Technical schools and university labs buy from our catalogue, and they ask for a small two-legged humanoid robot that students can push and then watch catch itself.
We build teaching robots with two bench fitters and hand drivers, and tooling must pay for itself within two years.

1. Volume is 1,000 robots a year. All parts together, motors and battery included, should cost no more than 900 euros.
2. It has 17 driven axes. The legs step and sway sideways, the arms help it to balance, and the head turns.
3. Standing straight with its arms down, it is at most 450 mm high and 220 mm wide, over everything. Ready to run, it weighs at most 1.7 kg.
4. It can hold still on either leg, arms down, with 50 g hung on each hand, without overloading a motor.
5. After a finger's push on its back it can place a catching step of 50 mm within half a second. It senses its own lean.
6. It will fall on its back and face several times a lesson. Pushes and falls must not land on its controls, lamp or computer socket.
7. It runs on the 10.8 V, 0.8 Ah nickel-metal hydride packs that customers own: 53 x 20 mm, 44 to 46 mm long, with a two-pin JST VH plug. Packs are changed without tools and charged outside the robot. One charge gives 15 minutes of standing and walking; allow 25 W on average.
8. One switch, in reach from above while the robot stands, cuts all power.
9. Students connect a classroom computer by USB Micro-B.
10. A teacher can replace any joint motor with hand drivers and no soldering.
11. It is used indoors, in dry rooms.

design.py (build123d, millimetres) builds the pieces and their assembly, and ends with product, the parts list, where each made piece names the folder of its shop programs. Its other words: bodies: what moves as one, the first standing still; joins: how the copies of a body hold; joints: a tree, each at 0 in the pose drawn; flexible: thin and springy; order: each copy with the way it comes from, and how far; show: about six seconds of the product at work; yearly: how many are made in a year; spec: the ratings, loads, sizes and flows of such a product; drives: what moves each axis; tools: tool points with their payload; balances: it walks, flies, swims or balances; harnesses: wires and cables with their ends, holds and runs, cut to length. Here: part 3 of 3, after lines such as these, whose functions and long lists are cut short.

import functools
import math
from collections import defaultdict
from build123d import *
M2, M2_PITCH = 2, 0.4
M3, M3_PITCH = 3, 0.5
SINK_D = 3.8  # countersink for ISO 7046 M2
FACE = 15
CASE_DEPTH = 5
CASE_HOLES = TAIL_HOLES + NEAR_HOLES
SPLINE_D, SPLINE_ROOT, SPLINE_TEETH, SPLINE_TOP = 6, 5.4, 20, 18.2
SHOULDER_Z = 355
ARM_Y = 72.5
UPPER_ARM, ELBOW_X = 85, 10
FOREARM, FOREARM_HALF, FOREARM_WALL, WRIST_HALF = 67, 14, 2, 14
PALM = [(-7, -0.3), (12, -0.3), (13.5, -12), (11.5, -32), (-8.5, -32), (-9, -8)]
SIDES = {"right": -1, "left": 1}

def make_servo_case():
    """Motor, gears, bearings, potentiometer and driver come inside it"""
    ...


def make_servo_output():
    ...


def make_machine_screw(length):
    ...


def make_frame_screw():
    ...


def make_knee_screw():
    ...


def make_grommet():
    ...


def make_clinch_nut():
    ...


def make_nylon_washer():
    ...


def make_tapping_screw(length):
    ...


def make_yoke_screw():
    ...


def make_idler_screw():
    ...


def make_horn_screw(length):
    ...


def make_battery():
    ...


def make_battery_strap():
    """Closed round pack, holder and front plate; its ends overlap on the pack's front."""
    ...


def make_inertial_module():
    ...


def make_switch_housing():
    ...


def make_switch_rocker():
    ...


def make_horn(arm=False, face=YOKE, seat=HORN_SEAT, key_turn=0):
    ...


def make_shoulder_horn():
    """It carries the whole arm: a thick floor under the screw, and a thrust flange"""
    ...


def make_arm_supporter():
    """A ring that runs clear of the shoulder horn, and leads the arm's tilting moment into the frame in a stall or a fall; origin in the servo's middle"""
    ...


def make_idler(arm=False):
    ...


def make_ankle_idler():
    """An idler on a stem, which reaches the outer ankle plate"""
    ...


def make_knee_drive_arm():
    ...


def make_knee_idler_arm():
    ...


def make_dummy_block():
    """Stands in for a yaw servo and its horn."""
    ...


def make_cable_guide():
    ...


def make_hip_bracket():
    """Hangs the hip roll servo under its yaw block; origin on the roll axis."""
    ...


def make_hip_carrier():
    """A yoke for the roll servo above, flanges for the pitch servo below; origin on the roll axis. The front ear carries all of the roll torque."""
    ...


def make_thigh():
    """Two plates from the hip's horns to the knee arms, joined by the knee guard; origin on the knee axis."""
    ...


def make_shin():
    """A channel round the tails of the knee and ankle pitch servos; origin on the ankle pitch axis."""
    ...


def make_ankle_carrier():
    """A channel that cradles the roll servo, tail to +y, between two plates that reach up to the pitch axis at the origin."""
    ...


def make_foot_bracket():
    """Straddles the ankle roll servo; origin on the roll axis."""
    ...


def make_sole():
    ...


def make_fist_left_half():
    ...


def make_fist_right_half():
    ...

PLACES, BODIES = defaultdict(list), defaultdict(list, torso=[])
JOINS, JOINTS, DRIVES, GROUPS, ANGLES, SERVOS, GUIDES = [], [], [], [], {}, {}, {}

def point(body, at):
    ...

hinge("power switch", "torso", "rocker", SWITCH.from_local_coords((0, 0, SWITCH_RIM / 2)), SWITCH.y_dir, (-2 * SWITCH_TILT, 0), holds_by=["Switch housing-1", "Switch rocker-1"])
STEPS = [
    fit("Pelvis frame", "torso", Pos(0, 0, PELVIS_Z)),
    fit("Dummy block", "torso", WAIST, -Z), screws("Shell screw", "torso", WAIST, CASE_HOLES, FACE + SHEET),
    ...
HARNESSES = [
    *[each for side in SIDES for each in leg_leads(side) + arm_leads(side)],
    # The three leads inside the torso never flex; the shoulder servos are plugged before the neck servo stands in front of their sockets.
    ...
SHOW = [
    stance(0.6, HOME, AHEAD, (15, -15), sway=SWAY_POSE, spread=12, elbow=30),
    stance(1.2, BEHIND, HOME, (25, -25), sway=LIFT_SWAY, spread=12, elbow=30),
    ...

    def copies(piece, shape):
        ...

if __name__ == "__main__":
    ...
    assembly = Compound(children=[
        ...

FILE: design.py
        *copies("Fist right half", make_fist_right_half()),  # Fist right half
        *copies("Fist left half", make_fist_left_half()),  # Fist left half
        *copies("Hip bracket", make_hip_bracket()),  # Hip bracket
        *copies("Hip carrier", make_hip_carrier()),  # Hip carrier
        *copies("Thigh", make_thigh()),  # Thigh
        *copies("Shin", make_shin()),  # Shin
        *copies("Ankle carrier", make_ankle_carrier()),  # Ankle carrier
        *copies("Foot bracket", make_foot_bracket()),  # Foot bracket
        *copies("Sole", make_sole()),  # Sole
        *copies("Dummy block", make_dummy_block()),  # Dummy block
        *copies("Horn", make_horn()),  # Horn
        *copies("Idler", make_idler()),  # Idler
        *copies("Shoulder horn", make_shoulder_horn()),  # Shoulder horn
        *copies("Arm supporter", make_arm_supporter()),  # Arm supporter
        *copies("Ankle idler", make_ankle_idler()),  # Ankle idler
        *copies("Knee drive arm", make_knee_drive_arm()),  # Knee drive arm
        *copies("Knee idler arm", make_knee_idler_arm()),  # Knee idler arm
        *copies("Cable guide", make_cable_guide()),  # Cable guide
        *copies("Servo case", make_servo_case()),  # Servo case
        *copies("Servo output", make_servo_output()),  # Servo output
        *copies("Battery", make_battery()),  # Battery
        *copies("Battery strap", make_battery_strap()),  # Battery strap
        *copies("Inertial module", make_inertial_module()),  # Inertial module
        *copies("Switch housing", make_switch_housing()),  # Switch housing
        *copies("Switch rocker", make_switch_rocker()),  # Switch rocker
        *copies("Grommet", make_grommet()),  # Grommet
        *copies("Horn screw", make_horn_screw(6)),  # Horn screw
        *copies("Shoulder horn screw", make_horn_screw(8)),  # Shoulder horn screw
        *copies("Knee screw", make_knee_screw()),  # Knee screw
        *copies("Idler screw", make_idler_screw()),  # Idler screw
        *copies("Machine screw", make_machine_screw(5)),  # Machine screw
        *copies("Guide screw", make_machine_screw(3)),  # Guide screw
        *copies("Frame screw", make_frame_screw()),  # Frame screw
        *copies("Clinch nut", make_clinch_nut()),  # Clinch nut
        *copies("Nylon washer", make_nylon_washer()),  # Nylon washer
        *copies("Yoke screw", make_yoke_screw()),  # Yoke screw
        *copies("Shell screw", make_tapping_screw(6)),  # Shell screw
        *copies("Wrist screw", make_tapping_screw(16)),  # Wrist screw
    ])

SHEET_PIECES = ["Pelvis frame", "Waist frame", "Shoulder frame", "Front plate", "Rear plate", "Battery holder", "Neck bracket", "Shoulder yoke", "Right arm bracket",
                "Left arm bracket", "Elbow bracket", "Hip bracket", "Hip carrier", "Thigh", "Shin", "Ankle carrier", "Foot bracket"]
MADE = {
    **{piece: ("aluminium 5052-H32", "anodised aluminium") for piece in SHEET_PIECES},
    "Head shell": ("ABS", "#b9c2c8 plastic"),
    "Chest cover": ("PC", "#e4e4e6 plastic"),
    "Backpack base": ("ABS", "black plastic"),
    "Backpack lid": ("ABS", "black plastic"),
    "Forearm half": ("PA6-GF30", "black plastic"),
    "Fist right half": ("ABS", "#dfe3e6 plastic"),
    "Fist left half": ("ABS", "#dfe3e6 plastic"),
    "Sole": ("ABS", "#c4c6c9 plastic"),
    "Dummy block": ("ABS", "black plastic"),
    "Horn": ("PA6-GF30", "black plastic"),
    "Idler": ("acetal (POM)", "black plastic"),
    "Shoulder horn": ("PA6-GF30", "black plastic"),
    "Arm supporter": ("acetal (POM)", "black plastic"),
    "Ankle idler": ("acetal (POM)", "black plastic"),
    "Knee drive arm": ("PA6-GF30", "black plastic"),
    "Knee idler arm": ("acetal (POM)", "black plastic"),
    "Cable guide": ("PA6", "white plastic"),
    "Battery pad": ("foam", "black foam"),
    "Controller board": ("FR4", "green"),
    "Panel board": ("FR4", "green"),
}
SERVO = "serial bus servo KRS-2552 class, 41 x 21 x 30.5, 9 to 12 V, 1.37 N m, 270 deg, metal gears, potentiometer"
ROCKER = "rectangular rocker switch 21 x 15, cut-out 19.2 x 13, 1-pole, 10 A"

product = {
    "name": "Small bipedal humanoid robot, 17 axes",
    "yearly": 1000,
    "pieces": {
        **{piece: {"folder": piece.lower().replace(" ", "_"), "material": material, "finish": finish} for piece, (material, finish) in MADE.items()},
        "Servo case": {"bought": SERVO, "material": "pa6, glass-filled", "finish": "black plastic", "grams": 39.8,
                       "threads": [{"male": False, "d": M2, "pitch": M2_PITCH, "from": [x, y, s * FACE], "to": [x, y, s * (FACE - CASE_DEPTH)]} for x, y in CASE_HOLES for s in (-1, 1)]},
        "Servo output": {"bought": SERVO, "material": "steel", "finish": "steel", "grams": 1.7,
                         "threads": [{"male": False, "d": M3, "pitch": M3_PITCH, "from": [0, 0, SPLINE_TOP], "to": [0, 0, SPLINE_TOP - 6.5]}]},
        "Battery": {"bought": "NiMH battery pack 10.8 V 0.8 Ah, nine AAA cells with a resettable fuse, lead with JST VH plug", "material": "cells in PVC sleeve", "finish": "#2f5fa8 plastic", "grams": 122},
        "Battery strap": {"bought": "hook-and-loop battery strap 10 x 180, back to back", "material": "fabric", "finish": "black fabric", "grams": 0.8, "flexible": True},
        "Inertial module": {"bought": "nine-axis inertial sensor module BNO055, I2C, 3.3 V", "material": "FR4", "finish": "#2e8b6a plastic", "grams": 3},
        "Switch housing": {"bought": ROCKER, "material": "pa66", "finish": "black plastic", "grams": 3},
        "Switch rocker": {"bought": ROCKER, "material": "pa66", "finish": "grey plastic", "grams": 1},
        "Horn screw": {"bought": "ISO7380 M3x6", "finish": "zinc steel"},  # with a nylon locking patch
        "Shoulder horn screw": {"bought": "ISO7380 M3x8", "finish": "zinc steel"},  # with a nylon locking patch
        "Knee screw": {"bought": "countersunk cross-recess screw ISO 7046 M2 x 6 with nylon locking patch", "material": "steel", "finish": "zinc steel", "grams": 0.17,
                       "threads": [{"male": True, "d": M2, "pitch": M2_PITCH, "from": [0, 0, (M2 - SINK_D) / 2], "to": [0, 0, -5.7]}]},
        "Grommet": {"bought": "rubber grommet for a 6 mm hole, 6 x 4, 1.5 mm panel", "material": "rubber", "finish": "black rubber", "grams": 0.23, "flexible": True},
        "Idler screw": {"bought": "flange head tapping screw 2.6 x 6", "material": "steel", "finish": "zinc steel", "grams": 0.5,
                        "threads": [{"male": True, "d": 2.6, "pitch": -1.1, "from": [0, 0, 0], "to": [0, 0, -6]}]},
        "Machine screw": {"bought": "ISO7045 M2x5", "finish": "zinc steel"},  # with a nylon locking patch
        "Guide screw": {"bought": "ISO7045 M2x3", "finish": "zinc steel"},  # with a nylon locking patch
        "Frame screw": {"bought": "ISO7045 M2.5x5", "finish": "zinc steel"},  # with a nylon locking patch
        "Clinch nut": {"bought": "CLINCH M2.5"},
        "Nylon washer": {"bought": "NYLON M2"},
        "Yoke screw": {"bought": "low head cross-recess tapping screw 2 x 6, head 4 x 0.6", "material": "steel", "finish": "zinc steel", "grams": 0.17,
                       "threads": [{"male": True, "d": M2, "pitch": -0.7, "from": [0, 0, 0], "to": [0, 0, -6]}]},
        "Shell screw": {"bought": "TAPPING 2x6", "finish": "zinc steel"},
        "Wrist screw": {"bought": "TAPPING 2x16", "finish": "zinc steel"},
    },
    "bodies": dict(BODIES),
    "joins": [*JOINS, ["Switch housing-1", "Backpack base-1", "snap"], ["Chest cover-1", "Front plate-1", "snap"], ["Grommet-1", "Front plate-1", "snap"],
              ["Battery pad-1", "Battery holder-1", "glue"]],
    "joints": JOINTS,
    "drives": DRIVES,
    "tools": [{"on": f"Fist right half-{k}", "at": point(f"{side} forearm", (ELBOW_X, s * ARM_Y, SHOULDER_Z - UPPER_ARM - FOREARM + PALM[3][1])), "payload_kg": 0.05}
              for k, (side, s) in enumerate(SIDES.items(), 1)],
    "balances": True,  # held rigid on both short soles it tips at about 7 degrees; hips and ankles level it
    "harnesses": HARNESSES,
    "order": GROUPS + STEPS,
    "show": SHOW,
    "spec": {"size": [None, 194, 401], "grams": 1500, "volts": 10.8, "watts": 25, "run_hours": 0.25},  # watts and hours: estimates for standing and walking in turn
}
